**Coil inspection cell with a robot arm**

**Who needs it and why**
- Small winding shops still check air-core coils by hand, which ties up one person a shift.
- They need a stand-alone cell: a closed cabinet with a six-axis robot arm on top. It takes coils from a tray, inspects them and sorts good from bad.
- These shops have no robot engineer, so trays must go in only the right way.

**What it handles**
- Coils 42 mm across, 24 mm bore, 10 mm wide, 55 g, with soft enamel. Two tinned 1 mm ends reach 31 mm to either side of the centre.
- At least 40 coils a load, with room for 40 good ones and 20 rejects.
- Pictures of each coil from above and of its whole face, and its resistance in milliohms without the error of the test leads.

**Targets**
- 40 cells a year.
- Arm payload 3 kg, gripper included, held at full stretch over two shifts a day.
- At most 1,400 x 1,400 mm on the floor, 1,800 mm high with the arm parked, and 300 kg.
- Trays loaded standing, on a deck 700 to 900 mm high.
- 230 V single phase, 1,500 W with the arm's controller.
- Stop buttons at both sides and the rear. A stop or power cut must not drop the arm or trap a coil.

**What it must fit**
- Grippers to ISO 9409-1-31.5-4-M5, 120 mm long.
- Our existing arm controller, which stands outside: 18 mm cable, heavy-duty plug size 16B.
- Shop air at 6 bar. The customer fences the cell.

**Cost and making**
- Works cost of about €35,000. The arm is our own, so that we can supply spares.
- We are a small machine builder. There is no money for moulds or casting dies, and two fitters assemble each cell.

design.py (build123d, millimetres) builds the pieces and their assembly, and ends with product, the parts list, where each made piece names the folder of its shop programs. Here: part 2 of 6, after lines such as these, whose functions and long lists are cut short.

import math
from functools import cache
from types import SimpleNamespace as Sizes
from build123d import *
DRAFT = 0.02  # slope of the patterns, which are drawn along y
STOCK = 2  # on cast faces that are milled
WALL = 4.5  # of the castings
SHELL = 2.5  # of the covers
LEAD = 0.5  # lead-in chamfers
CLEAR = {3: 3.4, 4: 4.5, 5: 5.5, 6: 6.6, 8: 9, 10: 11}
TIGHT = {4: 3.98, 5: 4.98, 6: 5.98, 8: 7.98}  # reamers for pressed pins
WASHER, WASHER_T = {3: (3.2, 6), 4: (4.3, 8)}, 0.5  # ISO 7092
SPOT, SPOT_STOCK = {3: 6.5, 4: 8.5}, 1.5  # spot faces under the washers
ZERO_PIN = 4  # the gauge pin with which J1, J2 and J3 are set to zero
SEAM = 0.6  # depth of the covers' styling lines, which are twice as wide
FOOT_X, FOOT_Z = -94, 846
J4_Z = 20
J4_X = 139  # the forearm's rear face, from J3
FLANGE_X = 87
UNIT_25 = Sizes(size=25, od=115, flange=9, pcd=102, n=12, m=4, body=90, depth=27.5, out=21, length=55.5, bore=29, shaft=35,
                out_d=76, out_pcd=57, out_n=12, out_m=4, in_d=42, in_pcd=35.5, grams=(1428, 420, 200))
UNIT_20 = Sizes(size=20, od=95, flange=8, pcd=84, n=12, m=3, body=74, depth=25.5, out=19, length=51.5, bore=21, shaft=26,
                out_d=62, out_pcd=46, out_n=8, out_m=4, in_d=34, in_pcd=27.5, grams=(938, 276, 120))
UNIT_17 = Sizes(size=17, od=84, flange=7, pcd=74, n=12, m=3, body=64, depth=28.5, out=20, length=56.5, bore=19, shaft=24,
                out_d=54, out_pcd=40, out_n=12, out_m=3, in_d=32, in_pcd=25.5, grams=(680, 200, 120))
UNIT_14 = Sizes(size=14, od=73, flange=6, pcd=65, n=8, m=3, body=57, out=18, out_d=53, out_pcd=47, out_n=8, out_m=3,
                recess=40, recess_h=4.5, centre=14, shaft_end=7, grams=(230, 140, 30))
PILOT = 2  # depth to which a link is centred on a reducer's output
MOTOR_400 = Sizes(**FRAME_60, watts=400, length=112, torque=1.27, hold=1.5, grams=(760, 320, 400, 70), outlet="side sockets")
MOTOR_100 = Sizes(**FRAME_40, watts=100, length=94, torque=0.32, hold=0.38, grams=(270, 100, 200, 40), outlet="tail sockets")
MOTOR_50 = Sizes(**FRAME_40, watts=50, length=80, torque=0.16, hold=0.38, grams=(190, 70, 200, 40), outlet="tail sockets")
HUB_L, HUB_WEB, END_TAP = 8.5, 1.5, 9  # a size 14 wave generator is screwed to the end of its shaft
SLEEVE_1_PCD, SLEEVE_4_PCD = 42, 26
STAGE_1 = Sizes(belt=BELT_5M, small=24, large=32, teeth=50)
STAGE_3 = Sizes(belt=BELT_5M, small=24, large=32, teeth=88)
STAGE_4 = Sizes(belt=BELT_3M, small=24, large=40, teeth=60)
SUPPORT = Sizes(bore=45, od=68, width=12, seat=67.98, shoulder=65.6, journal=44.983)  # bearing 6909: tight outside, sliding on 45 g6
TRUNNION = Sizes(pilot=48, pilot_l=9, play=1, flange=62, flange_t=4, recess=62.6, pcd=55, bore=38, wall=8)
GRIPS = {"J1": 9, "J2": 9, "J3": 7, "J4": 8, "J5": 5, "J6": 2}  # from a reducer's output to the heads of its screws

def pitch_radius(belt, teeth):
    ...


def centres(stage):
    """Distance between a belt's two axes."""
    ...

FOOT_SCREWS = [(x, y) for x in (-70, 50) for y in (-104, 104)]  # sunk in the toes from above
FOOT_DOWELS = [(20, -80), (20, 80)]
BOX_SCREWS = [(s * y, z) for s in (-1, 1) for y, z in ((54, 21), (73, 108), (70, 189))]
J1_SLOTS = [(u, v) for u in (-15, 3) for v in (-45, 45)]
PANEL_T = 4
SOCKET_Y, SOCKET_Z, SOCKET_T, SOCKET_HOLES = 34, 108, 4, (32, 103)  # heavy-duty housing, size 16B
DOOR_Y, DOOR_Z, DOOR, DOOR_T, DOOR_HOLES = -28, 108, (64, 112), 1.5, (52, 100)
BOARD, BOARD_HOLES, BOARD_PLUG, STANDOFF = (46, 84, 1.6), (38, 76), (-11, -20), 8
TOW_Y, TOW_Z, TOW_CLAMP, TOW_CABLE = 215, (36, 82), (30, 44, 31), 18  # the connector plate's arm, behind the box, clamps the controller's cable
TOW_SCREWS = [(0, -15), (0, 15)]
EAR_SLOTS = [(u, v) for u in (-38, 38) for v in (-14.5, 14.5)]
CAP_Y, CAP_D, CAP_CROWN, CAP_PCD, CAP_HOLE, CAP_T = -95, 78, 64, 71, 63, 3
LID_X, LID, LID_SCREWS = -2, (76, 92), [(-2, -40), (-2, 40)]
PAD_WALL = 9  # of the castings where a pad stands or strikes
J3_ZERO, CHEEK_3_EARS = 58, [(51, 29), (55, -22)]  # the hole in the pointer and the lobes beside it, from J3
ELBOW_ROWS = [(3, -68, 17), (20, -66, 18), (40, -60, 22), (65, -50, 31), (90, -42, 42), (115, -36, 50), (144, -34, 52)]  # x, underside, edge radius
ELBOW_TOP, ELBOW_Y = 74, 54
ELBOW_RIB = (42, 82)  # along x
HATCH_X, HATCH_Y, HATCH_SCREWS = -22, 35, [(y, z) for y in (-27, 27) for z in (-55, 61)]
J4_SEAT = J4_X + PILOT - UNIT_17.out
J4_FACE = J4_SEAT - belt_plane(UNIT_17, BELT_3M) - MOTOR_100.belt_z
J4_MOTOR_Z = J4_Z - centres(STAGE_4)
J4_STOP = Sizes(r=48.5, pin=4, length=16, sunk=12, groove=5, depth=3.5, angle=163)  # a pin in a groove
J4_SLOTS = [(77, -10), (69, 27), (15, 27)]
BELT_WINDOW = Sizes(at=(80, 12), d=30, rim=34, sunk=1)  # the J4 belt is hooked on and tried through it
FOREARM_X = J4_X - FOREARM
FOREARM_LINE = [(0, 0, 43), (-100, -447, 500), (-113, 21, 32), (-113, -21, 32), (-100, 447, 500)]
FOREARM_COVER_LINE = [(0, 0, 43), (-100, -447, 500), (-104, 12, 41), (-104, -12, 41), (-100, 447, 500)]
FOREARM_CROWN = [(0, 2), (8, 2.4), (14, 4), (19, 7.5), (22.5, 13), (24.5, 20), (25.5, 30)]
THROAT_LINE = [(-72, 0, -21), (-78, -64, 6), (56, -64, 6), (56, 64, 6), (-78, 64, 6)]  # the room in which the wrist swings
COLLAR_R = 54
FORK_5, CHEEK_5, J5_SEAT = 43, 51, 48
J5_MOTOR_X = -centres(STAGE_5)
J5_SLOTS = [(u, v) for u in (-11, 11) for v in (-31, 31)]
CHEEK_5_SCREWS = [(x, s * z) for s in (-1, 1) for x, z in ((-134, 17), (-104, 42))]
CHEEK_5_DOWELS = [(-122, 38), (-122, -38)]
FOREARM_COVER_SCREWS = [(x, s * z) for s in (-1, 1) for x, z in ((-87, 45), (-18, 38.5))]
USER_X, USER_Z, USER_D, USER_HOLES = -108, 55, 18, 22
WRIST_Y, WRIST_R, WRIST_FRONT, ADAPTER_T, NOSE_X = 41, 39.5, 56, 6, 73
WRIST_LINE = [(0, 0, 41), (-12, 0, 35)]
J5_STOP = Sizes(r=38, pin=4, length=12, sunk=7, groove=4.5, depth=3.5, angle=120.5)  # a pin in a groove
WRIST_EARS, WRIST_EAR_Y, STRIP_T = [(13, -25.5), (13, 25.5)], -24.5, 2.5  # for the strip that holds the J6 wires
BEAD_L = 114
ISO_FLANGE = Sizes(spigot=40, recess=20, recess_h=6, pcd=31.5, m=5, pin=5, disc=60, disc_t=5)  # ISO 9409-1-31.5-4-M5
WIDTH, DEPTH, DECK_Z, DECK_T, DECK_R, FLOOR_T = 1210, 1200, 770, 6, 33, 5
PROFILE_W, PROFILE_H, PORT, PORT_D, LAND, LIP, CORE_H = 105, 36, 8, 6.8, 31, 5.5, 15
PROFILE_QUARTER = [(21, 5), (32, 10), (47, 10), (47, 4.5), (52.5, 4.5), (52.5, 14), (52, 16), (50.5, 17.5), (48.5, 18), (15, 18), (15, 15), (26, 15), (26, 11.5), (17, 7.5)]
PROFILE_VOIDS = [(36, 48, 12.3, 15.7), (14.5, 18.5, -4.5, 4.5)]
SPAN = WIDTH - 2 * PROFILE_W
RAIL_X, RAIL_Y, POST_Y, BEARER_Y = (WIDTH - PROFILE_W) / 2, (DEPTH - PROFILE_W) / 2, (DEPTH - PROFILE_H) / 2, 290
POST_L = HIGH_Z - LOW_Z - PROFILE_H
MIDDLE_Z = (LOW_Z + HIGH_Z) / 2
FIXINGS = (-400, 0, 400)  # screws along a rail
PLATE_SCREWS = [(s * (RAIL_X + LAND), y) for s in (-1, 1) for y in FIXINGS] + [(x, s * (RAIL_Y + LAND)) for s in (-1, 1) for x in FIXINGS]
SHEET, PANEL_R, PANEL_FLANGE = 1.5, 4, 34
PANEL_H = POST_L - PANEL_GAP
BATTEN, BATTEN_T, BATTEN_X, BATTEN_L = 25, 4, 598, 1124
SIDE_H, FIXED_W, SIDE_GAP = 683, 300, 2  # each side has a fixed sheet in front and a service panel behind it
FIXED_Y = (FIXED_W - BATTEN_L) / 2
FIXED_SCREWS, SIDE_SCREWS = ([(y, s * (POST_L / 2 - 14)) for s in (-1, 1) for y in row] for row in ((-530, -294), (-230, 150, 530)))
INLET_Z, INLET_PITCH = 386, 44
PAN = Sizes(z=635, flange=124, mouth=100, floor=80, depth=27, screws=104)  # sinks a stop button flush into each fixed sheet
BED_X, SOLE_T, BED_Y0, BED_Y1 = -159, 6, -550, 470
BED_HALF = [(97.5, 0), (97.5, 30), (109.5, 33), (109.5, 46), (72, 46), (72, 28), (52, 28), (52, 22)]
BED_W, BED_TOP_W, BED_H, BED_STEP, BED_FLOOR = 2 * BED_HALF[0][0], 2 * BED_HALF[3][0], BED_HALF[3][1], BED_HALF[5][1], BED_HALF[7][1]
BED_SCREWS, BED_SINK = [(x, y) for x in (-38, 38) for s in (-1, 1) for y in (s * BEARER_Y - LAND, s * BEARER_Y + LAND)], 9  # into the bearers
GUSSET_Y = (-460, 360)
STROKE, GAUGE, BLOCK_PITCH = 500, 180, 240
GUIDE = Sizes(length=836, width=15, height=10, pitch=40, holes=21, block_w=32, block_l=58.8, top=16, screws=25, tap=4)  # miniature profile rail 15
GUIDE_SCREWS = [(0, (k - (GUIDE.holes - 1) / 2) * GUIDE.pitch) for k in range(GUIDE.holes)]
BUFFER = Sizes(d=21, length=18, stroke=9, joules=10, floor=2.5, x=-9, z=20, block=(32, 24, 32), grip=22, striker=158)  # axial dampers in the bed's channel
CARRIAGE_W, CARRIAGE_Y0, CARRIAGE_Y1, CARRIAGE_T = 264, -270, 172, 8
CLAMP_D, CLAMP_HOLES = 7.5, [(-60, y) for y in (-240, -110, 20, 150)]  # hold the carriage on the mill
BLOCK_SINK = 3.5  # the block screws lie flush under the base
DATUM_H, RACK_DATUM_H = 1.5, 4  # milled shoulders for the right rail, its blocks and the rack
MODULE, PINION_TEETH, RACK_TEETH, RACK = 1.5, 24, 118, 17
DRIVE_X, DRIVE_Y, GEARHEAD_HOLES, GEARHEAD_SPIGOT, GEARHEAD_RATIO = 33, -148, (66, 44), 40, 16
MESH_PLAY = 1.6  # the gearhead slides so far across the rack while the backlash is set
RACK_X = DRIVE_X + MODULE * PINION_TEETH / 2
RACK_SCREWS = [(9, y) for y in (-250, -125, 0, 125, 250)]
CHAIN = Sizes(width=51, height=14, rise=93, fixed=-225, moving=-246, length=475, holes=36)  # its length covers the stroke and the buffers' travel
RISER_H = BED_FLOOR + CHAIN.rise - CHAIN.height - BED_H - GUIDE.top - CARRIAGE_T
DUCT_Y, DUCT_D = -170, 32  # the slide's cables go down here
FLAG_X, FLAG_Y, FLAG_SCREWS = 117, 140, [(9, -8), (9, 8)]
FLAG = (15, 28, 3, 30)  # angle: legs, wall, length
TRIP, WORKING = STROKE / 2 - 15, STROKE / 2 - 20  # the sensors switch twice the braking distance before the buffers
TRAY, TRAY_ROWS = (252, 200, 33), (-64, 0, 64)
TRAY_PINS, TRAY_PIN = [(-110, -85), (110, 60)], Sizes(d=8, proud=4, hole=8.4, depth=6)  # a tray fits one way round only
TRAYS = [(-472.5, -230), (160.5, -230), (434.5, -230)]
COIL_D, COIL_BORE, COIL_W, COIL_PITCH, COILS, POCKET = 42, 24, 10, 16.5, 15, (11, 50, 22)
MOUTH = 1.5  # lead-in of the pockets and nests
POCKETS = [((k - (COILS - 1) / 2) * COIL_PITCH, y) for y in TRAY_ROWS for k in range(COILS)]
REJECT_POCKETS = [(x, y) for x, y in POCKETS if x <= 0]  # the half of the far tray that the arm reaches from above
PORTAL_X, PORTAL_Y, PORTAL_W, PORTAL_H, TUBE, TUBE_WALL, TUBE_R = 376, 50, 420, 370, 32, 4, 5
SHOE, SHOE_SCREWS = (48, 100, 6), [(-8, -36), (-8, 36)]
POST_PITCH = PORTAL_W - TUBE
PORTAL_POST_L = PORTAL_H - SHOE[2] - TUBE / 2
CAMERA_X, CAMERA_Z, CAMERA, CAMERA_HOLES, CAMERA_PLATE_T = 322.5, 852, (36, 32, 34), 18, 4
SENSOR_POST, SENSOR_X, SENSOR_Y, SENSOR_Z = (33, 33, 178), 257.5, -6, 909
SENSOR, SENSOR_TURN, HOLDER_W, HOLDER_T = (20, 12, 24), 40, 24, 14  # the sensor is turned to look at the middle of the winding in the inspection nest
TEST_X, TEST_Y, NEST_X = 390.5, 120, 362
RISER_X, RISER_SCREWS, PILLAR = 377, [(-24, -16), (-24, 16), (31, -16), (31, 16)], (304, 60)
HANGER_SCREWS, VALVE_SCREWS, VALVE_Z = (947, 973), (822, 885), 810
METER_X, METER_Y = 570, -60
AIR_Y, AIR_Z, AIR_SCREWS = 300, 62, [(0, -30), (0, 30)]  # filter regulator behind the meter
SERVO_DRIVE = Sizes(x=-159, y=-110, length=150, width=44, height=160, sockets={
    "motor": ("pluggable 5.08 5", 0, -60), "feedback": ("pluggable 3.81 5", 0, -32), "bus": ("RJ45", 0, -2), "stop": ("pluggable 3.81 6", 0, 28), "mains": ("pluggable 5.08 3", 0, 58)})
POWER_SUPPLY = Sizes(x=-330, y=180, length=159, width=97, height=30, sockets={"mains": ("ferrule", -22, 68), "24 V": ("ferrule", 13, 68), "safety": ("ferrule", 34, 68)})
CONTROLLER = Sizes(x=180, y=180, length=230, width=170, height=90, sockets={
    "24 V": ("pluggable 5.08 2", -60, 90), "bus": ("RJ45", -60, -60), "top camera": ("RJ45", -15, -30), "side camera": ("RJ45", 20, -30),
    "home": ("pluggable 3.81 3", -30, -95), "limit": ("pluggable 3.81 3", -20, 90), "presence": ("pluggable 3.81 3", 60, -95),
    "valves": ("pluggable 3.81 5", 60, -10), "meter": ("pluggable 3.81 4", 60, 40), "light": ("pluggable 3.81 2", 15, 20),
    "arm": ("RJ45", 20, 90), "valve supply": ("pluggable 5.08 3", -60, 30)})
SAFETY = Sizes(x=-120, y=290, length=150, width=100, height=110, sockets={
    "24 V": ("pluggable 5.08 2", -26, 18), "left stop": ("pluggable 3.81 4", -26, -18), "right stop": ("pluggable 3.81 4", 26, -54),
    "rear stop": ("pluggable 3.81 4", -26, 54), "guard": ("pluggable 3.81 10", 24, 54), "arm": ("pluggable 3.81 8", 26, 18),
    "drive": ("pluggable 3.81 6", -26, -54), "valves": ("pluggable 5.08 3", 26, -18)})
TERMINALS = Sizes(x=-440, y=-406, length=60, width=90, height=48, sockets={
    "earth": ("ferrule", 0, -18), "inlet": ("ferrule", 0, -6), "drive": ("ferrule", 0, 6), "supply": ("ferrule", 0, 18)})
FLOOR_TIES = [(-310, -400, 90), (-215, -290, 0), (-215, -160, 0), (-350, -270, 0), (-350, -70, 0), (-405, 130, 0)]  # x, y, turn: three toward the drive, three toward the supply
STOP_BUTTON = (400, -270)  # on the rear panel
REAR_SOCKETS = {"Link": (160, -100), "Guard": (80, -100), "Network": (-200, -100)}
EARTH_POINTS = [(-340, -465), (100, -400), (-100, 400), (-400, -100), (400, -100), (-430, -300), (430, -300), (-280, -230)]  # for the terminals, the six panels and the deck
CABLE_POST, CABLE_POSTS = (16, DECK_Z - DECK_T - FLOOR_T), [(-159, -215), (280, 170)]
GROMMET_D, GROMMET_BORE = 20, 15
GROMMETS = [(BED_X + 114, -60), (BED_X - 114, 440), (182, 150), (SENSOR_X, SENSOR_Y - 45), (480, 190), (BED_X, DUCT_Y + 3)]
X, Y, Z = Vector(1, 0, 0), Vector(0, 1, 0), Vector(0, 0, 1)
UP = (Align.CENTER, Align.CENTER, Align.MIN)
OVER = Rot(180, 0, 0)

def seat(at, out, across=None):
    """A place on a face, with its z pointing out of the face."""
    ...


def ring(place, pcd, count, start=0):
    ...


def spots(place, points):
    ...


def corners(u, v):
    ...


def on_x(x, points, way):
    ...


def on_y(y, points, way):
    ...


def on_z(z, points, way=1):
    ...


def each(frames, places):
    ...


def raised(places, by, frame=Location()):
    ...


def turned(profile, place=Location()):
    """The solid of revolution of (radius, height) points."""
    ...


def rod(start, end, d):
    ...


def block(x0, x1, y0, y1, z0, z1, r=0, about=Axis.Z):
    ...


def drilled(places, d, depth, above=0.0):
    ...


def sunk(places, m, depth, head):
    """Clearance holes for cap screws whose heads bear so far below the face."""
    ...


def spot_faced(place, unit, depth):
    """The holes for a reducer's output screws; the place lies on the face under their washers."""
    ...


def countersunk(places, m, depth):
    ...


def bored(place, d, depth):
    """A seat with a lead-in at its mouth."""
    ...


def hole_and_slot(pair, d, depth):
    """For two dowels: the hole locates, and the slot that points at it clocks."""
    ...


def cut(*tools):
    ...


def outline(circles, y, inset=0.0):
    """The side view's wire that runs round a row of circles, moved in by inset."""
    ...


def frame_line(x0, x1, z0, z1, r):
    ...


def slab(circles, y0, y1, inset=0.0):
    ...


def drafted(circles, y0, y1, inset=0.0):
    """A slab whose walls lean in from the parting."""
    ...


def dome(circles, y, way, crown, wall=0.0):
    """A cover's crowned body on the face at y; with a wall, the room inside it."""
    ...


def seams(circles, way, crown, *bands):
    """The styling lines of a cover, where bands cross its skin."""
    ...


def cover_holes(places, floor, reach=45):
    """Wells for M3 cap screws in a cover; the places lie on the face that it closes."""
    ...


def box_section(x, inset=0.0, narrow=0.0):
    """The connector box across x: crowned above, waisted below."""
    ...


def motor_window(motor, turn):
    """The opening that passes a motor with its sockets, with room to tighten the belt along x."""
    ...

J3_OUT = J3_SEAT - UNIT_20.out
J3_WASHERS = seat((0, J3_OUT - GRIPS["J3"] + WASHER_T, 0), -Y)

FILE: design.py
J3_ZERO_SEAT, WINDOW_SEAT = on_y(-ELBOW_Y, [(J3_ZERO, 0)], -1), on_y(ELBOW_Y - BELT_WINDOW.sunk, [BELT_WINDOW.at], 1)
J4_MOTOR_SEAT = seat((J4_FACE, 0, J4_MOTOR_Z), X)
J4_PADS = [place * Pos(0, 0, MOTOR_100.plate) * OVER for place in spots(J4_MOTOR_SEAT, J4_SLOTS)]


def elbow_section(x, low, r, inset, z0=None):
    y, top, low = ELBOW_Y - inset, ELBOW_TOP - inset, low + inset
    lean = 1.15 * DRAFT * y
    below = [(-y, low + lean), (0, low), (y, low + lean)] if z0 is None else [(-y, z0), (y, z0)]
    face = Face(Wire.make_polygon([(x, *point) for point in [(0, top), (-y, top - lean), *below, (y, top - lean)]]))
    return face.fillet_2d(r - inset, [v for v in face.vertices() if abs(v.Y) > 1 and (z0 is None or v.Z > z0 + 1)])


@cache
def elbow_skin(inset):
    """A drum about J3 that runs out into the round neck of J4."""
    x, low, r = ELBOW_ROWS[0]
    middle = (low + ELBOW_TOP) / 2
    neck = Solid.make_loft([elbow_section(*row, inset).outer_wire() for row in ELBOW_ROWS])
    return neck.fuse(Solid.revolve(elbow_section(x, low, r, inset, middle), 180, Axis((x, 0, middle), -Y)), tol=1e-3)


@cache
def elbow_form():
    with BuildPart() as form:
        add(elbow_skin(0.0))
        add([drafted(frame_line(-7, 7, 40, 70, 4), 0.5 - ELBOW_Y, ELBOW_Y - 0.5), drafted(frame_line(122, 134, 66, 77, 2), -7, 7)])  # zero marks
        add(Solid.make_loft([outline([(55, J4_Z, r), (J4_X, J4_Z, r)], -ELBOW_Y - h) for h, r in ((-1, 2.2), (0.7, 0.5))], ruled=True))  # crease
        add(drafted(frame_line(-90, J4_X + STOCK, -90, 100, 4), -60, 60), mode=Mode.INTERSECT)
    return form.part


@cache
def elbow_core():
    """The room for the J4 drive."""
    with BuildPart() as core:
        add(elbow_skin(WALL) & block(-90, J4_SEAT - 9, -60, 60, -90, 90))
        cut([block(HATCH_X - 5, HATCH_X + 12, *across, *high, 3, Axis.Y) for across in ((-32, -22), (22, 32)) for high in ((56.5, 80), (-80, -50))])
        add(drafted(frame_line(-100, HATCH_X - 1, -86, 92, 5), -HATCH_Y, HATCH_Y))
        cut([rod((0, J3_OUT - GRIPS["J3"], 0), (0, 60, 0), UNIT_20.od + 12), *drilled([J3_WASHERS], UNIT_20.out_d, 5, SPOT_STOCK),
             rod((0, -60, 0), (0, 14 - ELBOW_Y, 0), SUPPORT.od + 11), *drilled(J4_PADS, 10, 50, STOCK), *drilled(J3_ZERO_SEAT, 12, 10)])
        cut(block(*ELBOW_RIB, -60, 60, ELBOW_TOP - PAD_WALL, 90, 4, Axis.Y))  # rib behind the place where the rear J3 pad strikes
        add(turned([(0, -78), (29.5, -78), (30.5, -ELBOW_Y), (30.5, -20), (15, -20), (15, J3_OUT + PILOT + STOCK), (47, J3_OUT + PILOT + STOCK),
                    (47, ELBOW_Y), (46, 78), (0, 78)], seat((0, 0, 0), Y)))
        add(turned([(0, J4_SEAT - 12), (30, J4_SEAT - 12), (30, J4_SEAT + STOCK), (41, J4_SEAT + STOCK),
                    (41, J4_X + 24), (0, J4_X + 26)], seat((0, 0, J4_Z), X)))
    return core.part


def make_elbow_housing():
    unit = seat((J4_SEAT, 0, J4_Z), X)
    with BuildPart() as elbow:
        add(elbow_form())
        cut(elbow_core())
        cut([block(J4_X - 1, 160, -70, 70, -60, 100), *drilled(J4_PADS, 11, 0, 4),
             block(-40, HATCH_X, -HATCH_Y, HATCH_Y, 53, 90), block(-40, HATCH_X, -HATCH_Y, HATCH_Y, -90, -48.5),
             rod((0, J3_OUT + PILOT, 0), (0, 70, 0), UNIT_20.od + 3), bored(seat((0, -ELBOW_Y, 0), -Y), SUPPORT.seat, SUPPORT.width)])
        cut([*drilled([unit], UNIT_17.od + 2, 0, 30), bored(seat((0, J3_OUT + PILOT, 0), Y), UNIT_20.out_d, PILOT), rod((0, -45, 0), (0, -38, 0), SUPPORT.shoulder)])
        cut(drilled(WINDOW_SEAT, BELT_WINDOW.rim + 1, 0, 3), drilled(WINDOW_SEAT, BELT_WINDOW.d, 7) + drilled(J3_ZERO_SEAT, ZERO_PIN, 7))
        cut([bored(unit, UNIT_17.body, 10)] + drilled(ring(unit, UNIT_17.pcd, UNIT_17.n, 15), 3, 9.5) + drilled(J4_PADS, 4, 10)
            + spot_faced(J3_WASHERS, UNIT_20, 8) + drilled(on_x(HATCH_X, HATCH_SCREWS, -1), 3, 8))
        with BuildSketch(Plane((J4_X - 1, 0, J4_Z), x_dir=Z, z_dir=X)):
            SlotArc(Edge.make_circle(J4_STOP.r, start_angle=-J4_STOP.angle, end_angle=J4_STOP.angle), J4_STOP.groove)
        extrude(amount=-J4_STOP.depth, mode=Mode.SUBTRACT)
    return elbow.part


def make_elbow_cover():
    places = on_x(HATCH_X, HATCH_SCREWS, -1)
    with BuildPart() as cover:
        add(elbow_skin(0.0) & block(-90, HATCH_X, 1 - HATCH_Y, HATCH_Y - 1, -90, 90))
        cut(elbow_skin(SHELL).cut(*drilled(places, 10, 5, 60)), cover_holes(places, 4))
    return cover.part


# ---------------------------------------------------------------- forearm and wrist

J5_MOTOR_SEAT = seat((J5_MOTOR_X, CHEEK_5, 0), Y)
J5_OUT = J5_SEAT - UNIT_14.out
USER_SEAT = Pos(USER_X, 0, USER_Z)
J4_PIN = on_x(FOREARM_X, [(0, J4_STOP.r)], -1)
J5_PIN = on_y(-WRIST_Y, [(J5_STOP.r, 0)], -1)
FOREARM_WALL, J4_SPOT = PILOT + GRIPS["J4"] - WASHER_T, 47  # one spot face takes all the J4 screws
J4_WASHERS, J5_WASHERS = seat((FOREARM_X + FOREARM_WALL, 0, 0), X), seat((0, J5_OUT - GRIPS["J5"] + WASHER_T, 0), -Y)
FOREARM_BRIDGE, FOREARM_WINDOW = -70, [(-88, 25, 11), (-112, 22, 11), (-112, -22, 11), (-88, -29, 11)]


@cache
def forearm_form():
    with BuildPart() as form:
        add(drafted(FOREARM_LINE, -FORK_5 - STOCK, CHEEK_5 + STOCK))
        collar = turned([(0, -2 * STOCK), (COLLAR_R, -2 * STOCK), (COLLAR_R, 30), (COLLAR_R - 4, 60), (0, 60)], seat((FOREARM_X, 0, 0), X, Y))
        add(collar & drafted(frame_line(FOREARM_X - STOCK - 1, 0, -70, 70, 4), -FORK_5 - STOCK, CHEEK_5 + STOCK))
        add(drafted(frame_line(USER_X - 17, USER_X + 17, 40, USER_Z + STOCK, 2), -17, 17))
    return form.part


@cache
def forearm_core():
    """The room for the J5 motor and the gap of the fork."""
    with BuildPart() as core:
        room = slab(FOREARM_LINE, 9 - FORK_5, CHEEK_5 - 8, WALL + 0.5) & block(FOREARM_X + FOREARM_WALL + WASHER_T, -40, -60, 60, -60, 60)
        add(room - [slab(THROAT_LINE, -60, 60, -4), *drilled([J4_WASHERS], J4_SPOT + 4, 0, SPOT_STOCK)])
        add(drafted(THROAT_LINE, -FORK_5 - 24, FORK_5 - STOCK))
        add(drafted(FOREARM_WINDOW + [(-73, 0, 12)], -FORK_5 - 24, -28))
        add(drafted(frame_line(J5_MOTOR_X - 20, J5_MOTOR_X + 20, -19, 19, 6), 30, CHEEK_5 + 24))
        add(rod((-80, 0, 0), (-30, 0, 0), 48))  # the driver's way to the J4 screws
    return core.part


def make_forearm():
    rear, unit = seat((FOREARM_X, 0, 0), -X), seat((0, J5_SEAT, 0), Y)
    with BuildPart() as forearm:
        add(forearm_form())
        cut(forearm_core())
        cut([block(-170, 70, CHEEK_5, 70, -70, 70), block(-170, 70, -70, -FORK_5, -70, 70), block(-130, -80, -30, 30, USER_Z, 70), slab(THROAT_LINE, 30, FORK_5, 1.5)])
        cut([block(-170, FOREARM_X, -70, 70, -70, 70), *drilled([unit], UNIT_14.od + 1, 0, 10), J5_MOTOR_SEAT * motor_window(MOTOR_50, 90) & block(-170, 0, 41, 70, -70, 70)])
        cut([bored(rear, UNIT_17.out_d, PILOT), bored(unit, UNIT_14.body, 10)], drilled([rear], UNIT_17.shaft + 8, PILOT + 2) + drilled([J4_WASHERS], J4_SPOT, 0, 3))
        cut(drilled([rear], UNIT_17.bore - 2, 11) + drilled(ring(rear, UNIT_17.out_pcd, UNIT_17.out_n), CLEAR[3], 11) + drilled(ring(rear, SLEEVE_4_PCD, 2, 15), 3, 11)
            + drilled(ring(unit, UNIT_14.pcd, UNIT_14.n), 3, 10) + drilled(spots(J5_MOTOR_SEAT, J5_SLOTS), 4, 9)
            + drilled(on_y(CHEEK_5, FOREARM_COVER_SCREWS, 1), 3, 8.5) + drilled(J4_PIN, TIGHT[J4_STOP.pin], J4_STOP.sunk + 1)
            + drilled(on_y(-FORK_5, CHEEK_5_SCREWS, -1), 4, 11) + drilled(on_y(-FORK_5, CHEEK_5_DOWELS, -1), TIGHT[5], 6)
            + drilled([USER_SEAT], USER_D, 12) + drilled(spots(USER_SEAT, corners(USER_HOLES, USER_HOLES)), 3, 12))
    return forearm.part


def make_forearm_cheek():
    trunnion = seat((0, -CHEEK_5, 0), -Y)
    with BuildPart() as cheek:
        add(slab(FOREARM_LINE, -CHEEK_5, -FORK_5, DRAFT * FORK_5))
        cut([bored(trunnion, TRUNNION.pilot, 10), slab(FOREARM_WINDOW, -60, -40)]
            + drilled(on_y(-CHEEK_5, [(FOREARM_BRIDGE, z) for z in (-6, 6)], -1), 6.6, 10)
            + drilled(ring(trunnion, TRUNNION.pcd, 4, 45), 3, 10) + drilled(on_y(-CHEEK_5, FOREARM_COVER_SCREWS, -1), 3, 10)
            + sunk(on_y(-CHEEK_5, CHEEK_5_SCREWS, -1), 4, 10, 4) + hole_and_slot(on_y(-CHEEK_5, CHEEK_5_DOWELS, -1), 5, 10))
        with BuildSketch(Plane.XZ.offset(FORK_5)):
            SlotArc(Edge.make_circle(J5_STOP.r, start_angle=-J5_STOP.angle, end_angle=J5_STOP.angle), J5_STOP.groove)
        extrude(amount=J5_STOP.depth, mode=Mode.SUBTRACT)
    return cheek.part


def make_forearm_cover():
    places, top = on_y(0, FOREARM_COVER_SCREWS, -1), FOREARM_CROWN[-1][0]
    with BuildPart() as cover:
        add(dome(FOREARM_COVER_LINE, 0, -1, FOREARM_CROWN))
        rim = FOREARM_CROWN[2][0] + 2
        cut(*seams(FOREARM_COVER_LINE, -1, FOREARM_CROWN, block(-170, 70, -rim - SEAM, SEAM - rim, -70, 70),
                   *(block(x - SEAM, x + SEAM, -40, -rim, -70, 70) for x in (0, -BEAD_L))))
        with BuildSketch(Plane.XZ.offset(top + 1.8)):  # keyhole bead
            for width, mode in ((4.5, Mode.ADD), (0, Mode.SUBTRACT)):
                Circle(13.5 + width, mode=mode)
                with Locations((-BEAD_L / 2, 0)):
                    SlotCenterToCenter(BEAD_L, 4 + 2 * width, mode=mode)
        extrude(amount=-4)
        chamfer(cover.faces().sort_by(Axis.Y)[0].edges(), 1.4)
        cut(dome(FOREARM_COVER_LINE, 0, -1, FOREARM_CROWN, SHELL).cut(*drilled(places, 10, 5, 40)), cover_holes(places, 6))
    return cover.part


@cache
def wrist_body_form():
    with BuildPart() as form:
        barrel = drafted(WRIST_LINE, -WRIST_Y, WRIST_Y)
        add(barrel.fillet(2.5, [edge for edge in barrel.edges() if abs(edge.center().Y) > WRIST_Y - 0.1]))
        add(turned([(0, 0), (WRIST_R, 0), (WRIST_R, WRIST_FRONT + STOCK), (0, WRIST_FRONT + STOCK + 1)], seat((0, 0, 0), X)))
    return form.part


@cache
def wrist_body_core():
    """The room for the J6 motor."""
    floor = J5_WASHERS.position.Y - SPOT_STOCK
    with BuildPart() as core:
        add(block(-38, 50, -26, 22, -22, 22, 4, Axis.X) & slab([(0, 0, 60), (-10, 0, 51)], -30, 30) & (slab(WRIST_LINE, -30, 30, 3.5) + block(0, 60, -30, 30, -30, 30)))
        add(turned([(0, -64), (29.5, -64), (30.5, -WRIST_Y), (30.5, floor), (0, floor)], seat((0, 0, 0), Y)))
        cut(drilled(on_y(WRIST_EAR_Y, WRIST_EARS, -1), 8, 10, STOCK))
        add(turned([(0, 10), (10, 10), (10, J5_OUT + PILOT + STOCK), (27.5, J5_OUT + PILOT + STOCK), (26.5, 64), (0, 64)], seat((0, 0, 0), Y)))
        add(turned([(0, 46), (34.5, 46), (34.5, 82), (0, 84)], seat((0, 0, 0), X)))
    return core.part


def make_wrist_body():
    relief = 0.3  # the output housing bears on the reducer alone
    front, pocket = WRIST_FRONT - relief, UNIT_14.flange + ADAPTER_T - relief
    with BuildPart() as wrist:
        add(wrist_body_form())
        cut(wrist_body_core())
        cut([block(front, 70, -50, 50, -50, 50), bored(seat((0, -WRIST_Y, 0), -Y), SUPPORT.seat, SUPPORT.width), rod((0, J5_OUT + PILOT, 0), (0, 50, 0), UNIT_14.body + 2)])
        cut([bored(seat((front, 0, 0), X), UNIT_14.od, pocket), rod((0, -35, 0), (0, WRIST_EAR_Y, 0), SUPPORT.shoulder),
             bored(seat((0, J5_OUT + PILOT, 0), Y), UNIT_14.out_d, PILOT)])
        cut(drilled(ring(seat((front - pocket, 0, 0), X), UNIT_14.pcd, UNIT_14.n, 22.5), 3, 7)
            + spot_faced(J5_WASHERS, UNIT_14, 6) + drilled(on_y(WRIST_EAR_Y, WRIST_EARS, -1), 3, 7) + drilled(J5_PIN, TIGHT[J5_STOP.pin], J5_STOP.sunk + 1))
    return wrist.part


STRIP_HOLES = [(0, z) for _, z in WRIST_EARS]


def make_wrist_tie_strip():
    return plate(7, 2 * WRIST_EARS[1][1] + 7, STRIP_T, 3.4, [(CLEAR[3], STRIP_HOLES), (3, [(0, 0)])])


# ---------------------------------------------------------------- turned and flat pieces of the arm


TRUNNION_HOLES = ring(Pos(0, 0, TRUNNION.flange_t), TRUNNION.pcd, 4, 45)


def make_trunnion():
    t, c = TRUNNION, LEAD
    end = -t.pilot_l - t.play - SUPPORT.width
    pilot = (t.pilot - 0.03) / 2
    with BuildPart() as trunnion:
        add(turned([(t.bore / 2 + 1.5, t.flange_t), (t.flange / 2, t.flange_t), (t.flange / 2, 0), (pilot, 0), (pilot, c - t.pilot_l), (pilot - c, -t.pilot_l),
                    (SUPPORT.journal / 2, -t.pilot_l), (SUPPORT.journal / 2, end + c), (SUPPORT.journal / 2 - c, end), (t.bore / 2 + 1.5, end),
                    (t.bore / 2, end + 1.5), (t.bore / 2, t.flange_t - 1.5)]))
        cut(drilled(TRUNNION_HOLES, CLEAR[3], t.flange_t) + drilled(ring(Pos(0, 0, t.flange_t), t.pcd, 2), 3, t.flange_t))  # two threads to jack it out
    return trunnion.part


def make_shoulder_cap():
    spigot = (CAP_HOLE - 0.1) / 2
    with BuildPart() as cap:
        add(turned([(0, 6), (CAP_CROWN / 2 - 2, 6), (CAP_CROWN / 2, 4), (CAP_CROWN / 2, CAP_T), (CAP_D / 2 - LEAD, CAP_T), (CAP_D / 2, CAP_T - LEAD), (CAP_D / 2, 0),
                    (spigot, 0), (spigot, LEAD - 3), (spigot - LEAD, -3), (spigot - 3, -3), (spigot - 3, 3), (0, 3)]))
        cut(drilled(ring(Pos(0, 0, CAP_T), CAP_PCD, 8), CLEAR[3], CAP_T))
    return cap.part


def pulley_d(belt, teeth):
    return round(2 * (pitch_radius(belt, teeth) - belt.land), 2)


def toothed(belt, teeth, z0, z1):
    """A drum with HTD grooves: round roots, flared flanks and rounded tips."""
    tips, root = pulley_d(belt, teeth) / 2, belt.groove / 2
    centre, flank, across = X * (tips - belt.sunk), X.rotate(Axis.Z, belt.flank), Y.rotate(Axis.Z, belt.flank)
    start = centre + across * (root + belt.tip)
    corner = start + flank * (math.sqrt((tips - belt.tip) ** 2 - start.dot(across) ** 2) - start.dot(flank))
    half = [centre + across * root, *(corner + ray.normalized() * belt.tip for ray in (-across, corner.normalized() - across, corner))]
    other = [Vector(p.X, -p.Y) for p in half]
    pitch = [Edge.make_three_point_arc(*other[:0:-1]), Edge.make_line(other[1], other[0]), Edge.make_three_point_arc(other[0], centre - X * root, half[0]),
             Edge.make_line(*half[:2]), Edge.make_three_point_arc(*half[1:]),
             Edge.make_three_point_arc(half[3], (X * tips).rotate(Axis.Z, 180 / teeth), other[3].rotate(Axis.Z, 360 / teeth))]
    return Pos(0, 0, z0) * Solid.extrude(Face(Wire([edge.rotate(Axis.Z, k * 360 / teeth) for k in range(teeth) for edge in pitch])), Z * (z1 - z0))


def reducer_pulley_blank(unit, stage):
    """Centred on the reducer's input end, which lies at z = 0."""
    top, flange = stage.belt.width + 2, round(pulley_d(stage.belt, stage.large) / 2 + 3)
    web = top / 2 + 0.5
    return turned([(unit.in_d / 2 + LEAD, -2), (flange, -2), (flange, top), (unit.in_d / 2, top),
                   (unit.in_d / 2, web), (unit.bore / 2, web), (unit.bore / 2, 0), (unit.in_d / 2, 0), (unit.in_d / 2, LEAD - 2)])


def reducer_pulley(unit, stage):
    top = stage.belt.width + 2
    with BuildPart() as pulley:
        add(reducer_pulley_blank(unit, stage))
        cut(block(-40, 40, -40, 40, 0, top) - toothed(stage.belt, stage.large, 0, top), drilled(ring(OVER, unit.in_pcd, 6), CLEAR[3], 8))
    return pulley.part

def make_pulley_25():
    return reducer_pulley(UNIT_25, STAGE_1)


def make_pulley_20():
    return reducer_pulley(UNIT_20, STAGE_3)


def make_pulley_17():
    return reducer_pulley(UNIT_17, STAGE_4)


SLEEVE_T = 3


def cable_sleeve(unit, length, pcd, wall):
    outside = (unit.bore - 2.1) / 2
    inside = (unit.bore - 2) / 2 - wall
    with BuildPart() as sleeve:
        add(turned([(inside + 2, SLEEVE_T), (pcd / 2 + 3.5, SLEEVE_T), (pcd / 2 + 3.5, 0), (outside, 0), (outside, LEAD - length), (outside - LEAD, -length),
                    (inside + LEAD, -length), (inside, LEAD - length), (inside, SLEEVE_T - 2)]))
        cut(drilled(ring(Pos(0, 0, SLEEVE_T), pcd, 2), CLEAR[3], SLEEVE_T))
    return sleeve.part


def make_j1_cable_sleeve():
    return cable_sleeve(UNIT_25, 77, SLEEVE_1_PCD, 2)


def make_j4_cable_sleeve():
    return cable_sleeve(UNIT_17, 74, SLEEVE_4_PCD, 1.5)


def motor_plate(motor, slots, extra=()):
    """Slots along x let the belt be tightened."""
    half = motor.frame / 2 - 4
    rounds = [(*point, 4) for point in corners(2 * half, 2 * half)] + [(u, v, 6.5) for u, v in slots]
    rounds.sort(key=lambda c: math.atan2(c[1], c[0]))
    hull = [c for c in rounds if any(all(c is o or (c[0] - o[0]) * math.cos(t) + (c[1] - o[1]) * math.sin(t) > o[2] - c[2] for o in rounds)
                                     for t in map(math.radians, range(2, 360, 5)))]
    with BuildPart() as plate:
        add(Rot(-90, 0, 0) * slab(hull, -motor.plate, 0))
        with BuildSketch():
            Circle(motor.spigot / 2 + 0.15)
            with PolarLocations(motor.pcd / 2, 4, 45):
                Circle(motor.m / 2)
            with Locations(*slots):
                SlotCenterToCenter(2.4, CLEAR[4])
            for u, d in extra:
                with Locations((u, 0)):
                    Circle(d / 2)
        extrude(amount=motor.plate, mode=Mode.SUBTRACT)
    return plate.part


TIE_POST_U = centres(STAGE_4) + 12
ELBOW_POST = Sizes(m=4, across=7, length=100)  # leaves the wires the whole elbow to twist in
WRIST_POST = Sizes(m=3, across=5.5, length=30)


def make_j1_motor_plate():
    return motor_plate(MOTOR_400, J1_SLOTS)


def make_arm_motor_plate():
    return motor_plate(MOTOR_400, EAR_SLOTS)


def make_j4_motor_plate():
    return motor_plate(MOTOR_100, J4_SLOTS, [(centres(STAGE_4) - 1, 18), (TIE_POST_U, ELBOW_POST.m)])


def make_j5_motor_plate():
    return motor_plate(MOTOR_50, J5_SLOTS)


F698 = Sizes(bore=8, od=19, width=6, flange=22, flange_t=1.5, race=12)  # snug on a k6 shaft, sliding in an H7 seat
O_RING, GROOVE = (37.5, 1.5), (37.6, 1, 3)  # root diameter, from, to


def sealed_pilot(bore):
    """The spigot that closes a size 14 unit, from its mouth to its root at z = 0."""
    r, top = (UNIT_14.recess - 0.02) / 2, UNIT_14.recess_h - 0.1
    return [(bore / 2, top - 0.3), (bore / 2 + 0.3, top), (r - 0.3, top), (r, top - 0.3), (r, GROOVE[2]), (GROOVE[0] / 2, GROOVE[2]), (GROOVE[0] / 2, GROOVE[1]), (r, GROOVE[1]), (r, 0)]


def make_j5_input_cap():
    r, inner, outer = F698.od / 2, UNIT_14.recess_h - F698.flange_t, UNIT_14.recess_h - 2 * F698.width + F698.flange_t
    with BuildPart() as cap:  # lies between the flanges of two sealed bearings F698, which so hold the shaft both ways
        add(turned([(r, inner), (F698.flange / 2 + 0.2, inner), *sealed_pilot(F698.flange + 0.4), (UNIT_14.od / 2, 0), (UNIT_14.od / 2, -3), (14, -3), (14, outer), (r, outer)]))
        cut(drilled(ring(Location(), UNIT_14.pcd, UNIT_14.n), CLEAR[3], 3))
    return cap.part


def make_j6_motor_adapter():
    r, spigot = (UNIT_14.od - 0.1) / 2, MOTOR_50.spigot / 2
    with BuildPart() as adapter:
        add(turned([*sealed_pilot(14), (r, 0), (r, LEAD - ADAPTER_T), (r - LEAD, -ADAPTER_T), (spigot + LEAD, -ADAPTER_T), (spigot, LEAD - ADAPTER_T), (spigot, -3), (7, -3)]))
        cut(drilled(ring(Location(), UNIT_14.pcd, UNIT_14.n, 22.5), CLEAR[3], ADAPTER_T) + drilled(ring(Location(), MOTOR_50.pcd, 4, 45), 3, ADAPTER_T))
    return adapter.part


INPUT_SHAFT, FLAT = (8.006, 29, HUB_L), 0.5  # diameter, length, length of each flat; depth of a flat


def input_shaft_blank():
    with BuildPart() as blank:
        Cylinder(INPUT_SHAFT[0] / 2, INPUT_SHAFT[1], align=UP)
        chamfer(blank.edges().filter_by(GeomType.CIRCLE), 0.4)
    return blank.part


def make_j5_input_shaft():
    d, length, flat = INPUT_SHAFT
    with BuildPart() as shaft:
        add(input_shaft_blank())
        cut([block(d / 2 - FLAT, d, -d, d, z, z + flat) for z in (0, length - flat)] + drilled([Pos(0, 0, length)], 3, END_TAP))
    return shaft.part


HOUSING_NOTCH, FLANGE_NOTCH, NOTCH_DEPTH = 32, 28, 3  # a key laid in both notches sets J6 to zero


def zero_notch(r, z0, z1):
    return block(r, r + 20, -ZERO_PIN / 2, ZERO_PIN / 2, z0, z1) + rod((r, 0, z0), (r, 0, z1), ZERO_PIN)


def make_output_housing():
    top = NOSE_X - WRIST_FRONT
    with BuildPart() as housing:
        add(turned([(UNIT_14.body / 2 + LEAD, 0), (WRIST_R - LEAD, 0), (WRIST_R, LEAD), (WRIST_R, top - 1), (WRIST_R - 1, top), (UNIT_14.out_d / 2 + 0.3, top),
                    (UNIT_14.out_d / 2 + 0.3, top - 1.5), (UNIT_14.body / 2, top - 1.5), (UNIT_14.body / 2, LEAD)]))
        cut(sunk(ring(Pos(0, 0, top), UNIT_14.pcd, UNIT_14.n, 22.5), 3, top, 4.5), zero_notch(HOUSING_NOTCH, top - NOTCH_DEPTH, top))
    return housing.part


def make_tool_flange():
    f, top, pilot = ISO_FLANGE, FLANGE_X - WRIST_FRONT - UNIT_14.out, (UNIT_14.centre - 0.02) / 2
    with BuildPart() as flange:
        add(turned([(0, -2), (pilot - LEAD, -2), (pilot, LEAD - 2), (pilot, 0), (f.disc / 2, 0), (f.disc / 2, f.disc_t - LEAD), (f.disc / 2 - LEAD, f.disc_t),
                    (f.spigot / 2, f.disc_t), (f.spigot / 2, top - LEAD), (f.spigot / 2 - LEAD, top), (0, top)]))
        cut([bored(Pos(0, 0, top), f.recess, f.recess_h)] + drilled(ring(Pos(0, 0, top), f.pcd, 4, 45), f.m, top) + drilled([Pos(f.pcd / 2, 0, top)], f.pin, 7)
            + sunk(ring(Pos(0, 0, f.disc_t), UNIT_14.out_pcd, UNIT_14.out_n, 22.5), 3, f.disc_t, 3), zero_notch(FLANGE_NOTCH, f.disc_t - NOTCH_DEPTH, f.disc_t))
    return flange.part


def make_connector_plate():
    """Lies with the arm's y along x and its z along y."""
    with BuildPart() as plate:
        add(Solid.extrude(Face(box_section(0, 0.5, 2)).transform_shape(Plane.YZ.forward_transform), Z * PANEL_T))
        with BuildSketch():
            (low, high), y0, y1, top = TOW_Z, TOW_Y - TOW_CLAMP[0] / 2, TOW_Y + TOW_CLAMP[0] / 2, SOCKET_Z + TOW_CLAMP[1] / 2
            Polygon((0, low), (y1, low), (y1, top), (y0, top), (y0, high), (0, high), align=None)
            fillet(vertices(), 6)
        extrude(amount=PANEL_T)
        with BuildSketch():
            with Locations(*shifted(TOW_SCREWS, TOW_Y, SOCKET_Z)):
                Circle(2.5)
            with Locations(*BOX_SCREWS):
                Circle(CLEAR[4] / 2)
            for centre, window, holes, m in (((SOCKET_Y, SOCKET_Z), (35, 82), SOCKET_HOLES, 4), ((DOOR_Y, DOOR_Z), (BOARD[0] + 4, BOARD[1] + 4), DOOR_HOLES, 3)):
                with Locations(centre):
                    RectangleRounded(*window, 2)
                    with Locations(*corners(*holes)):
                        Circle(m / 2)
        extrude(amount=PANEL_T, mode=Mode.SUBTRACT)
    return plate.part


def plate(length, width, thickness, r, holes=(), centre=(0, 0)):
    """A rounded plate on z = 0; holes are (diameter, points)."""
    with BuildPart() as part:
        with BuildSketch():
            with Locations(centre):
                RectangleRounded(length, width, r)
            for d, points in holes:
                with Locations(*points):
                    Circle(d / 2, mode=Mode.SUBTRACT)
        extrude(amount=thickness)
    return part.part


def make_shoulder_lid():
    return plate(*LID, SHEET, 30, [(CLEAR[3], LID_SCREWS)], (LID_X, 0))


def make_battery_door():
    return plate(*DOOR, DOOR_T, 4, [(CLEAR[3], corners(*DOOR_HOLES)), (4.2, corners(*BOARD_HOLES))])


def make_battery_board():
    return plate(*BOARD, 2, [(3.2, corners(*BOARD_HOLES)), (2.6, [(3, -23.2), (15, 23.2)])])


# ---------------------------------------------------------------- cabinet


def profile_section():
    """The outline and the voids of the 105 x 36 frame profile."""
    half = PROFILE_QUARTER + [(-u, v) for u, v in reversed(PROFILE_QUARTER)]
    voids = [[(a * u0, b * v0), (a * u1, b * v0), (a * u1, b * v1), (a * u0, b * v1)]
             for u0, u1, v0, v1 in PROFILE_VOIDS for a in (-1, 1) for b in ((-1, 1) if v0 > 0 else (1,))]
    return half + [(-u, -v) for u, v in half], voids


def profile(length):
    edge, voids = profile_section()
    with BuildPart() as bar:
        with BuildSketch():
            Polygon(*edge, align=None)
            for void in voids:
                Polygon(*void, align=None, mode=Mode.SUBTRACT)
            with Locations((-PORT, 0), (PORT, 0)):
                Circle(PORT_D / 2, mode=Mode.SUBTRACT)
        extrude(amount=length / 2, both=True)
    return bar.part


def end_ports(length):
    return [place for s in (-1, 1) for place in on_z(s * length / 2, [(-PORT, 0), (PORT, 0)], s)]


LAND_HOLES = [place for s in (-1, 1) for place in on_y(s * PROFILE_H / 2, [(LAND, z) for z in FIXINGS], s)]


def make_side_rail():
    with BuildPart() as rail:
        add(profile(DEPTH))
        cut(drilled(LAND_HOLES, 5, 10) + drilled(on_y(CORE_H / 2, corners(2 * PORT, 2 * POST_Y), 1), CLEAR[8], CORE_H)
            + drilled(on_x(21, [(0, s * y + u) for s in (-1, 1) for y in (BEARER_Y, RAIL_Y) for u in (-PORT, PORT)], 1), 6.5, 42))  # key holes
    return rail.part


@cache
def make_cross_rail():
    with BuildPart() as rail:
        add(profile(SPAN))
        cut(drilled(LAND_HOLES, 5, 10) + drilled(end_ports(SPAN), 8, 25))
    return rail.part


def make_bearer():
    """Two lie under the slide; the bed's screws pass the deck into their lands."""
    with BuildPart() as bearer:
        add(profile(SPAN))
        cut(drilled(LAND_HOLES[len(FIXINGS):], 5, 10) + drilled(end_ports(SPAN), 8, 25)
            + drilled(on_y(PROFILE_H / 2, [(y - BEARER_Y, BED_X + x) for x, y in BED_SCREWS if y > 0], 1), 6, 11))
    return bearer.part


@cache
def make_post():
    with BuildPart() as post:
        add(profile(POST_L))
        cut(drilled(end_ports(POST_L), 8, 25))
    return post.part


POST_SLEEVE = (CLEAR[8], 14, (PROFILE_H - CORE_H) / 2)


def make_post_sleeve():
    """Fills the side rail's slot round a post screw."""
    return make_ring(*POST_SLEEVE)


def shifted(points, x, y):
    return [(x + u, y + v) for u, v in points]


GUSSET_REACH = 28
SHOES = [(PORTAL_X + s * POST_PITCH / 2, PORTAL_Y) for s in (-1, 1)]
DECK_SCREWS = PLATE_SCREWS + CABLE_POSTS + [(x, s * BEARER_Y + LAND) for s in (-1, 1) for x in FIXINGS]
DECK_M6 = ([(BED_X + s * (BED_W / 2 + GUSSET_REACH), y) for s in (-1, 1) for y in GUSSET_Y]
           + [point for shoe in SHOES for point in shifted(SHOE_SCREWS, *shoe)])
DECK_M5 = shifted(RISER_SCREWS, RISER_X, TEST_Y) + [PILLAR]
DECK_FROM_BELOW = shifted([(-8, 0), (8, 0)], SENSOR_X, SENSOR_Y)
METER_SCREWS = [(0, -47), (0, 47)]
DECK_M4 = shifted(METER_SCREWS, METER_X, METER_Y) + shifted(AIR_SCREWS, METER_X, AIR_Y)
DECK_PINS = [point for tray in TRAYS for point in shifted(TRAY_PINS, *tray)]


def make_deck():
    with BuildPart() as deck:
        add(plate(WIDTH, DEPTH, DECK_T, DECK_R, [(6, DECK_M6), (5, DECK_M5), (4, DECK_M4), (CLEAR[5], DECK_FROM_BELOW), (CLEAR[6], shifted(BED_SCREWS, BED_X, 0)),
                                                  (TIGHT[TRAY_PIN.d], DECK_PINS), (GROMMET_D, GROMMETS)]))
        cut(countersunk(on_z(DECK_T, DECK_SCREWS), 5, DECK_T))
    return deck.part


def unit_feet(unit):
    return [(0, s * (unit.length / 2 + 9)) for s in (-1, 1)]


CONTROL_SCREWS = [point for unit in (SERVO_DRIVE, POWER_SUPPLY, CONTROLLER, SAFETY, TERMINALS) for point in shifted(unit_feet(unit), unit.x, unit.y)]


def make_floor():
    with BuildPart() as floor:
        add(plate(WIDTH, DEPTH, FLOOR_T, 5, [(4, CONTROL_SCREWS + [(x, y) for x, y, _ in FLOOR_TIES])]))
        cut(countersunk(on_z(0, PLATE_SCREWS + CABLE_POSTS + EARTH_POINTS, -1), 5, FLOOR_T))
    return floor.part


def make_cable_post():
    with BuildPart() as post:
        Cylinder(CABLE_POST[0] / 2, CABLE_POST[1], align=UP)
        cut(drilled([OVER, Pos(0, 0, CABLE_POST[1])], 5, 11))
    return post.part


PANEL_HOLES = [place for s in (-1, 1) for place in on_y(s * PANEL_H / 2, [(x, PROFILE_W / 2 - LAND) for x in FIXINGS], s)]


def make_front_panel():
    """Its outer face lies on z = 0, and its flanges are screwed to the cross rails."""
    with BuildPart() as panel:
        add(block(1 - SPAN / 2, SPAN / 2 - 1, -PANEL_H / 2, PANEL_H / 2, 0, 60, PANEL_R + SHEET, Axis.X))
        cut(block(-SPAN, SPAN, SHEET - PANEL_H / 2, PANEL_H / 2 - SHEET, SHEET, 70, PANEL_R, Axis.X), block(-SPAN, SPAN, -POST_L, POST_L, PANEL_FLANGE, 70))
        cut(drilled(PANEL_HOLES, 6, SHEET))
    return panel.part


def make_rear_panel():
    with BuildPart() as panel:
        add(make_front_panel())
        cut(drilled(on_z(SHEET, [STOP_BUTTON]), 22.3, SHEET) + drilled(on_z(SHEET, REAR_SOCKETS.values()), 16.2, SHEET))
    return panel.part


def make_side_panel():
    return plate(BATTEN_L - FIXED_W - SIDE_GAP, SIDE_H, SHEET, 3, [(5.5, SIDE_SCREWS)], ((FIXED_W + SIDE_GAP) / 2, 0))


INLET_AT, PAN_AT, PAN_SCREWS = (FIXED_Y, INLET_Z - MIDDLE_Z), (FIXED_Y, PAN.z - MIDDLE_Z), corners(PAN.screws, PAN.screws)
INLET_TIE = (FIXED_Y, -160)
INLET_SCREWS = [(s * 40, s * INLET_PITCH / 2) for s in (-1, 1)]


def make_stop_panel():
    return plate(FIXED_W, SIDE_H, SHEET, 3, [(5.5, FIXED_SCREWS), (PAN.mouth + 1, [PAN_AT]), (CLEAR[4], shifted(PAN_SCREWS, *PAN_AT))], (FIXED_Y, 0))


def make_inlet_panel():
    with BuildPart() as panel:
        add(make_stop_panel())
        cut([Pos(*INLET_AT) * block(-28, 28, -44, 44, 0, SHEET, 2)]
            + drilled(on_z(SHEET, shifted(INLET_SCREWS, *INLET_AT)), CLEAR[5], SHEET) + drilled(on_z(SHEET, [INLET_TIE]), CLEAR[4], SHEET))
    return panel.part


BATTEN_HOLES = [(BATTEN_X - RAIL_X - LAND, z) for z in FIXINGS]


def make_batten():
    with BuildPart() as batten:
        with BuildSketch():
            Rectangle(BATTEN, BATTEN_T, align=Align.MIN)
            Rectangle(BATTEN_T, BATTEN, align=Align.MIN)
        extrude(amount=BATTEN_L / 2, both=True)
        cut(drilled(on_y(0, BATTEN_HOLES, -1), CLEAR[5], BATTEN_T)
            + drilled(on_x(0, sorted({(14, s * y) for y, _ in FIXED_SCREWS + SIDE_SCREWS for s in (-1, 1)}), -1), 4, BATTEN_T))
    return batten.part


# ---------------------------------------------------------------- slide

BUFFER_BLOCKS = [seat((BUFFER.x, BUFFER.striker + s * (STROKE / 2 + BUFFER.length + BUFFER.block[1]), BED_FLOOR), Z, X * -s) for s in (-1, 1)]
STRIKER, BUFFER_SCREWS = Pos(BUFFER.x, BUFFER.striker, -DATUM_H) * OVER, [(-9, 0), (9, 0)]
BUFFER_SEAT = on_y(BUFFER.block[1] / 2, [(0, BUFFER.z)], 1)
RAIL_DATUM, RACK_DATUM, BLOCK_DATUM = (GAUGE - GUIDE.width) / 2, RACK_X + RACK - MODULE, (GAUGE - GUIDE.block_w) / 2
SWITCHES = [seat((s * BED_TOP_W / 2, FLAG_Y - s * (TRIP + FLAG[3] / 2), 40), X * s) for s in (1, -1)]
SWITCH_SCREWS = [(0, -9), (0, 9)]
CHAIN_HOLES = [(s * CHAIN.holes / 2, CHAIN.fixed - 10) for s in (-1, 1)]


def bed_section(stock=0):
    """The seats of the rails and the rack, and their shoulders on the right, are extruded with stock."""
    half, wall = [(x, z + stock * (z in (BED_H, BED_STEP))) for x, z in BED_HALF], BED_HALF[4][0]
    datums = [(RAIL_DATUM + stock, BED_H + stock), (RAIL_DATUM + stock, BED_H + DATUM_H), (wall, BED_H + DATUM_H),
              (wall, BED_STEP + RACK_DATUM_H), (RACK_DATUM - stock, BED_STEP + RACK_DATUM_H), (RACK_DATUM - stock, BED_STEP + stock)]
    return half[:4] + datums + half[6:] + [(-x, z) for x, z in reversed(half)]


def make_bed():
    with BuildPart() as bed:
        with BuildSketch(Plane.XZ.offset(-BED_Y1)):
            Polygon(*bed_section(), align=None)
        extrude(amount=BED_Y1 - BED_Y0)
        cut(drilled(on_z(BED_H, [p for s in (-1, 1) for p in shifted(GUIDE_SCREWS, s * GAUGE / 2, 0)]), 3, 9) + drilled(each(BUFFER_BLOCKS, on_z(0, BUFFER_SCREWS)), 6, 17)
            + drilled(on_z(BED_STEP, shifted(RACK_SCREWS, RACK_X, DRIVE_Y)), 4, 11) + sunk(on_z(BED_FLOOR, BED_SCREWS), 6, BED_FLOOR, BED_SINK)
            + drilled(on_z(BED_FLOOR, CHAIN_HOLES), 4, 13) + drilled(each(SWITCHES, on_z(0, SWITCH_SCREWS)), 3, 8) + [bored(Pos(0, DUCT_Y, BED_FLOOR), DUCT_D, BED_FLOOR)]
            + [hole for s in (-1, 1) for hole in drilled(on_x(s * BED_W / 2, [(y, 14) for y in GUSSET_Y], s), 6, 14)])
    return bed.part


@cache
def make_buffer_block():
    """Two on the bed carry the dampers, and one under the carriage strikes them."""
    with BuildPart() as part:
        add(plate(*BUFFER.block, 2))
        cut(sunk(on_z(BUFFER.block[2], BUFFER_SCREWS), 6, BUFFER.block[2], BUFFER.block[2] - BUFFER.grip) + drilled(BUFFER_SEAT, 5, 13))
    return part.part


def make_sole_plate():
    return plate(BED_W, BED_Y1 - BED_Y0, SOLE_T, 2, [(7, BED_SCREWS), (DUCT_D, [(0, DUCT_Y)])], (0, (BED_Y0 + BED_Y1) / 2))


BLOCKS, CARRIAGE_DOWELS = corners(GAUGE, BLOCK_PITCH), shifted(FOOT_DOWELS, FOOT_X - BED_X, 0)
BLOCK_SCREWS = [point for centre in BLOCKS for point in shifted(corners(GUIDE.screws, GUIDE.screws), *centre)]
RISER_HOLES = [(s * CHAIN.holes / 2, CHAIN.moving - 10) for s in (-1, 1)]
FLAG_HOLES = [(s * (FLAG_X + u), FLAG_Y + v) for s in (-1, 1) for u, v in FLAG_SCREWS]


def make_carriage_plate():
    locating, clocking = CARRIAGE_DOWELS
    with BuildPart() as carriage:
        add(Pos(0, 0, -DATUM_H) * plate(CARRIAGE_W, CARRIAGE_Y1 - CARRIAGE_Y0, CARRIAGE_T + DATUM_H, 6, centre=(0, (CARRIAGE_Y0 + CARRIAGE_Y1) / 2), holes=[
            (10, shifted(FOOT_SCREWS, FOOT_X - BED_X, 0)), (6, [locating, *shifted(BUFFER_SCREWS, BUFFER.x, BUFFER.striker)]), (CLAMP_D, CLAMP_HOLES),
            (5, shifted(corners(*GEARHEAD_HOLES), DRIVE_X, DRIVE_Y)), (4, RISER_HOLES), (CLEAR[3], FLAG_HOLES)]))
        cut([block(*lane, CARRIAGE_Y0, CARRIAGE_Y1, -DATUM_H, 0) for lane in ((-CARRIAGE_W, 2 - BLOCK_DATUM), (BLOCK_DATUM, CARRIAGE_W))],
            sunk(on_z(CARRIAGE_T, BLOCK_SCREWS), 3, CARRIAGE_T, BLOCK_SINK))
        with BuildSketch():
            with Locations(clocking):
                SlotOverall(9, 6, rotation=90)
            with Locations((DRIVE_X, DRIVE_Y)):
                SlotCenterToCenter(MESH_PLAY, GEARHEAD_SPIGOT + 0.1)
        extrude(amount=CARRIAGE_T, both=True, mode=Mode.SUBTRACT)
    return carriage.part


def make_chain_riser():
    return plate(CHAIN.width, 20, RISER_H, 2, [(CLEAR[4], [(-CHAIN.holes / 2, 0), (CHAIN.holes / 2, 0)])])


def make_switch_flag():
    with BuildPart() as flag:
        with BuildSketch():
            Rectangle(FLAG[0], FLAG[2], align=Align.MIN)
            Rectangle(FLAG[2], FLAG[1], align=Align.MIN)
        extrude(amount=FLAG[3] / 2, both=True)
        cut(drilled(on_y(0, FLAG_SCREWS, -1), 3, FLAG[2]))
    return flag.part


# ---------------------------------------------------------------- trays, portal and fixture


def pocket(depth):
    """The slot in which a coil stands, with its lead-in; its mouth lies on z = 0."""
    with BuildPart() as slot:
        with BuildSketch(Plane.XY.offset(-MOUTH)) as face:
            SlotOverall(POCKET[1], POCKET[0], rotation=90)
        extrude(amount=MOUTH - depth)
        extrude(face.sketch, amount=MOUTH, taper=-45)
    return slot.part


def tray(pockets):
    slot = pocket(POCKET[2])
    with BuildPart() as part:
        add(plate(*TRAY, 2))
        cut([place * slot for place in on_z(TRAY[2], pockets)] + [bored(place, TRAY_PIN.hole, TRAY_PIN.depth) for place in on_z(0, TRAY_PINS, -1)])
    return part.part


@cache
def make_tray():
    return tray(POCKETS)


def make_reject_tray():
    return tray(REJECT_POCKETS)


def portal_tube(z0, z1, both):
    """Square tube along z whose mitres are long on the -x side."""
    with BuildPart() as tube:
        with BuildSketch(Plane.XY.offset(z0 - both * TUBE)):
            RectangleRounded(TUBE, TUBE, TUBE_R)
            RectangleRounded(TUBE - 2 * TUBE_WALL, TUBE - 2 * TUBE_WALL, TUBE_R - TUBE_WALL, mode=Mode.SUBTRACT)
        extrude(amount=z1 - z0 + 2 * TUBE)
        split(bisect_by=Plane((0, 0, z1), z_dir=(-1, 0, -1)))
        if both:
            split(bisect_by=Plane((0, 0, z0), z_dir=(-1, 0, 1)))
    return tube.part


POST_Z = DECK_Z + SHOE[2]


def make_portal_left_post():
    with BuildPart() as post:
        add(portal_tube(0, PORTAL_POST_L, False))
        cut(drilled(on_y(TUBE / 2, [(0, CAMERA_Z - POST_Z + s * CAMERA_HOLES / 2) for s in (-1, 1)], 1), 4, TUBE_WALL))
    return post.part


def make_portal_right_post():
    with BuildPart() as post:
        add(portal_tube(0, PORTAL_POST_L, False))
        cut(drilled(on_x(TUBE / 2, [(0, z - POST_Z) for z in HANGER_SCREWS + VALVE_SCREWS], 1), 4, TUBE_WALL))
    return post.part


def make_portal_beam():
    with BuildPart() as beam:
        add(portal_tube(-POST_PITCH / 2, POST_PITCH / 2, True))
        cut(drilled(on_y(TUBE / 2, [(0, CAMERA_X - PORTAL_X + s * CAMERA_HOLES / 2) for s in (-1, 1)], 1), 4, TUBE_WALL))
    return beam.part


def make_portal_shoe():
    return plate(*SHOE, 4, [(7, SHOE_SCREWS), (8, [(0, 0)])])


CAMERA_SCREWS = [(s * CAMERA_HOLES / 2, v) for v in (-TUBE / 2, 6) for s in (-1, 1)]


def make_camera_plate():
    return plate(30, 36, CAMERA_PLATE_T, 3, [(CLEAR[4], CAMERA_SCREWS)], (0, -6))


HOLDER_TAPS, HOLDER_SINK = on_y(0, [(-7, 0), (1, 0)], 1), 4  # screwed from behind the post
SENSOR_SEAT, SENSOR_HOLES = Pos(0, -HOLDER_T, 0) * Rot(0, 0, SENSOR_TURN) * Pos(-4, 0, 0), on_y(0, [(5, -8), (5, 8)], -1)


def make_sensor_post():
    with BuildPart() as post:
        Box(*SENSOR_POST, align=UP)
        chamfer(post.edges().filter_by(Axis.Z), 4)
        chamfer(post.edges().group_by(Axis.Z)[-1], 3)
        cut(drilled(on_z(0, shifted(DECK_FROM_BELOW, -SENSOR_X, -SENSOR_Y), -1), 5, 13)
            + sunk(raised(HOLDER_TAPS, SENSOR_POST[1], Pos(0, -SENSOR_POST[1] / 2, SENSOR_Z - DECK_Z)), 3, SENSOR_POST[1], HOLDER_SINK))
    return post.part
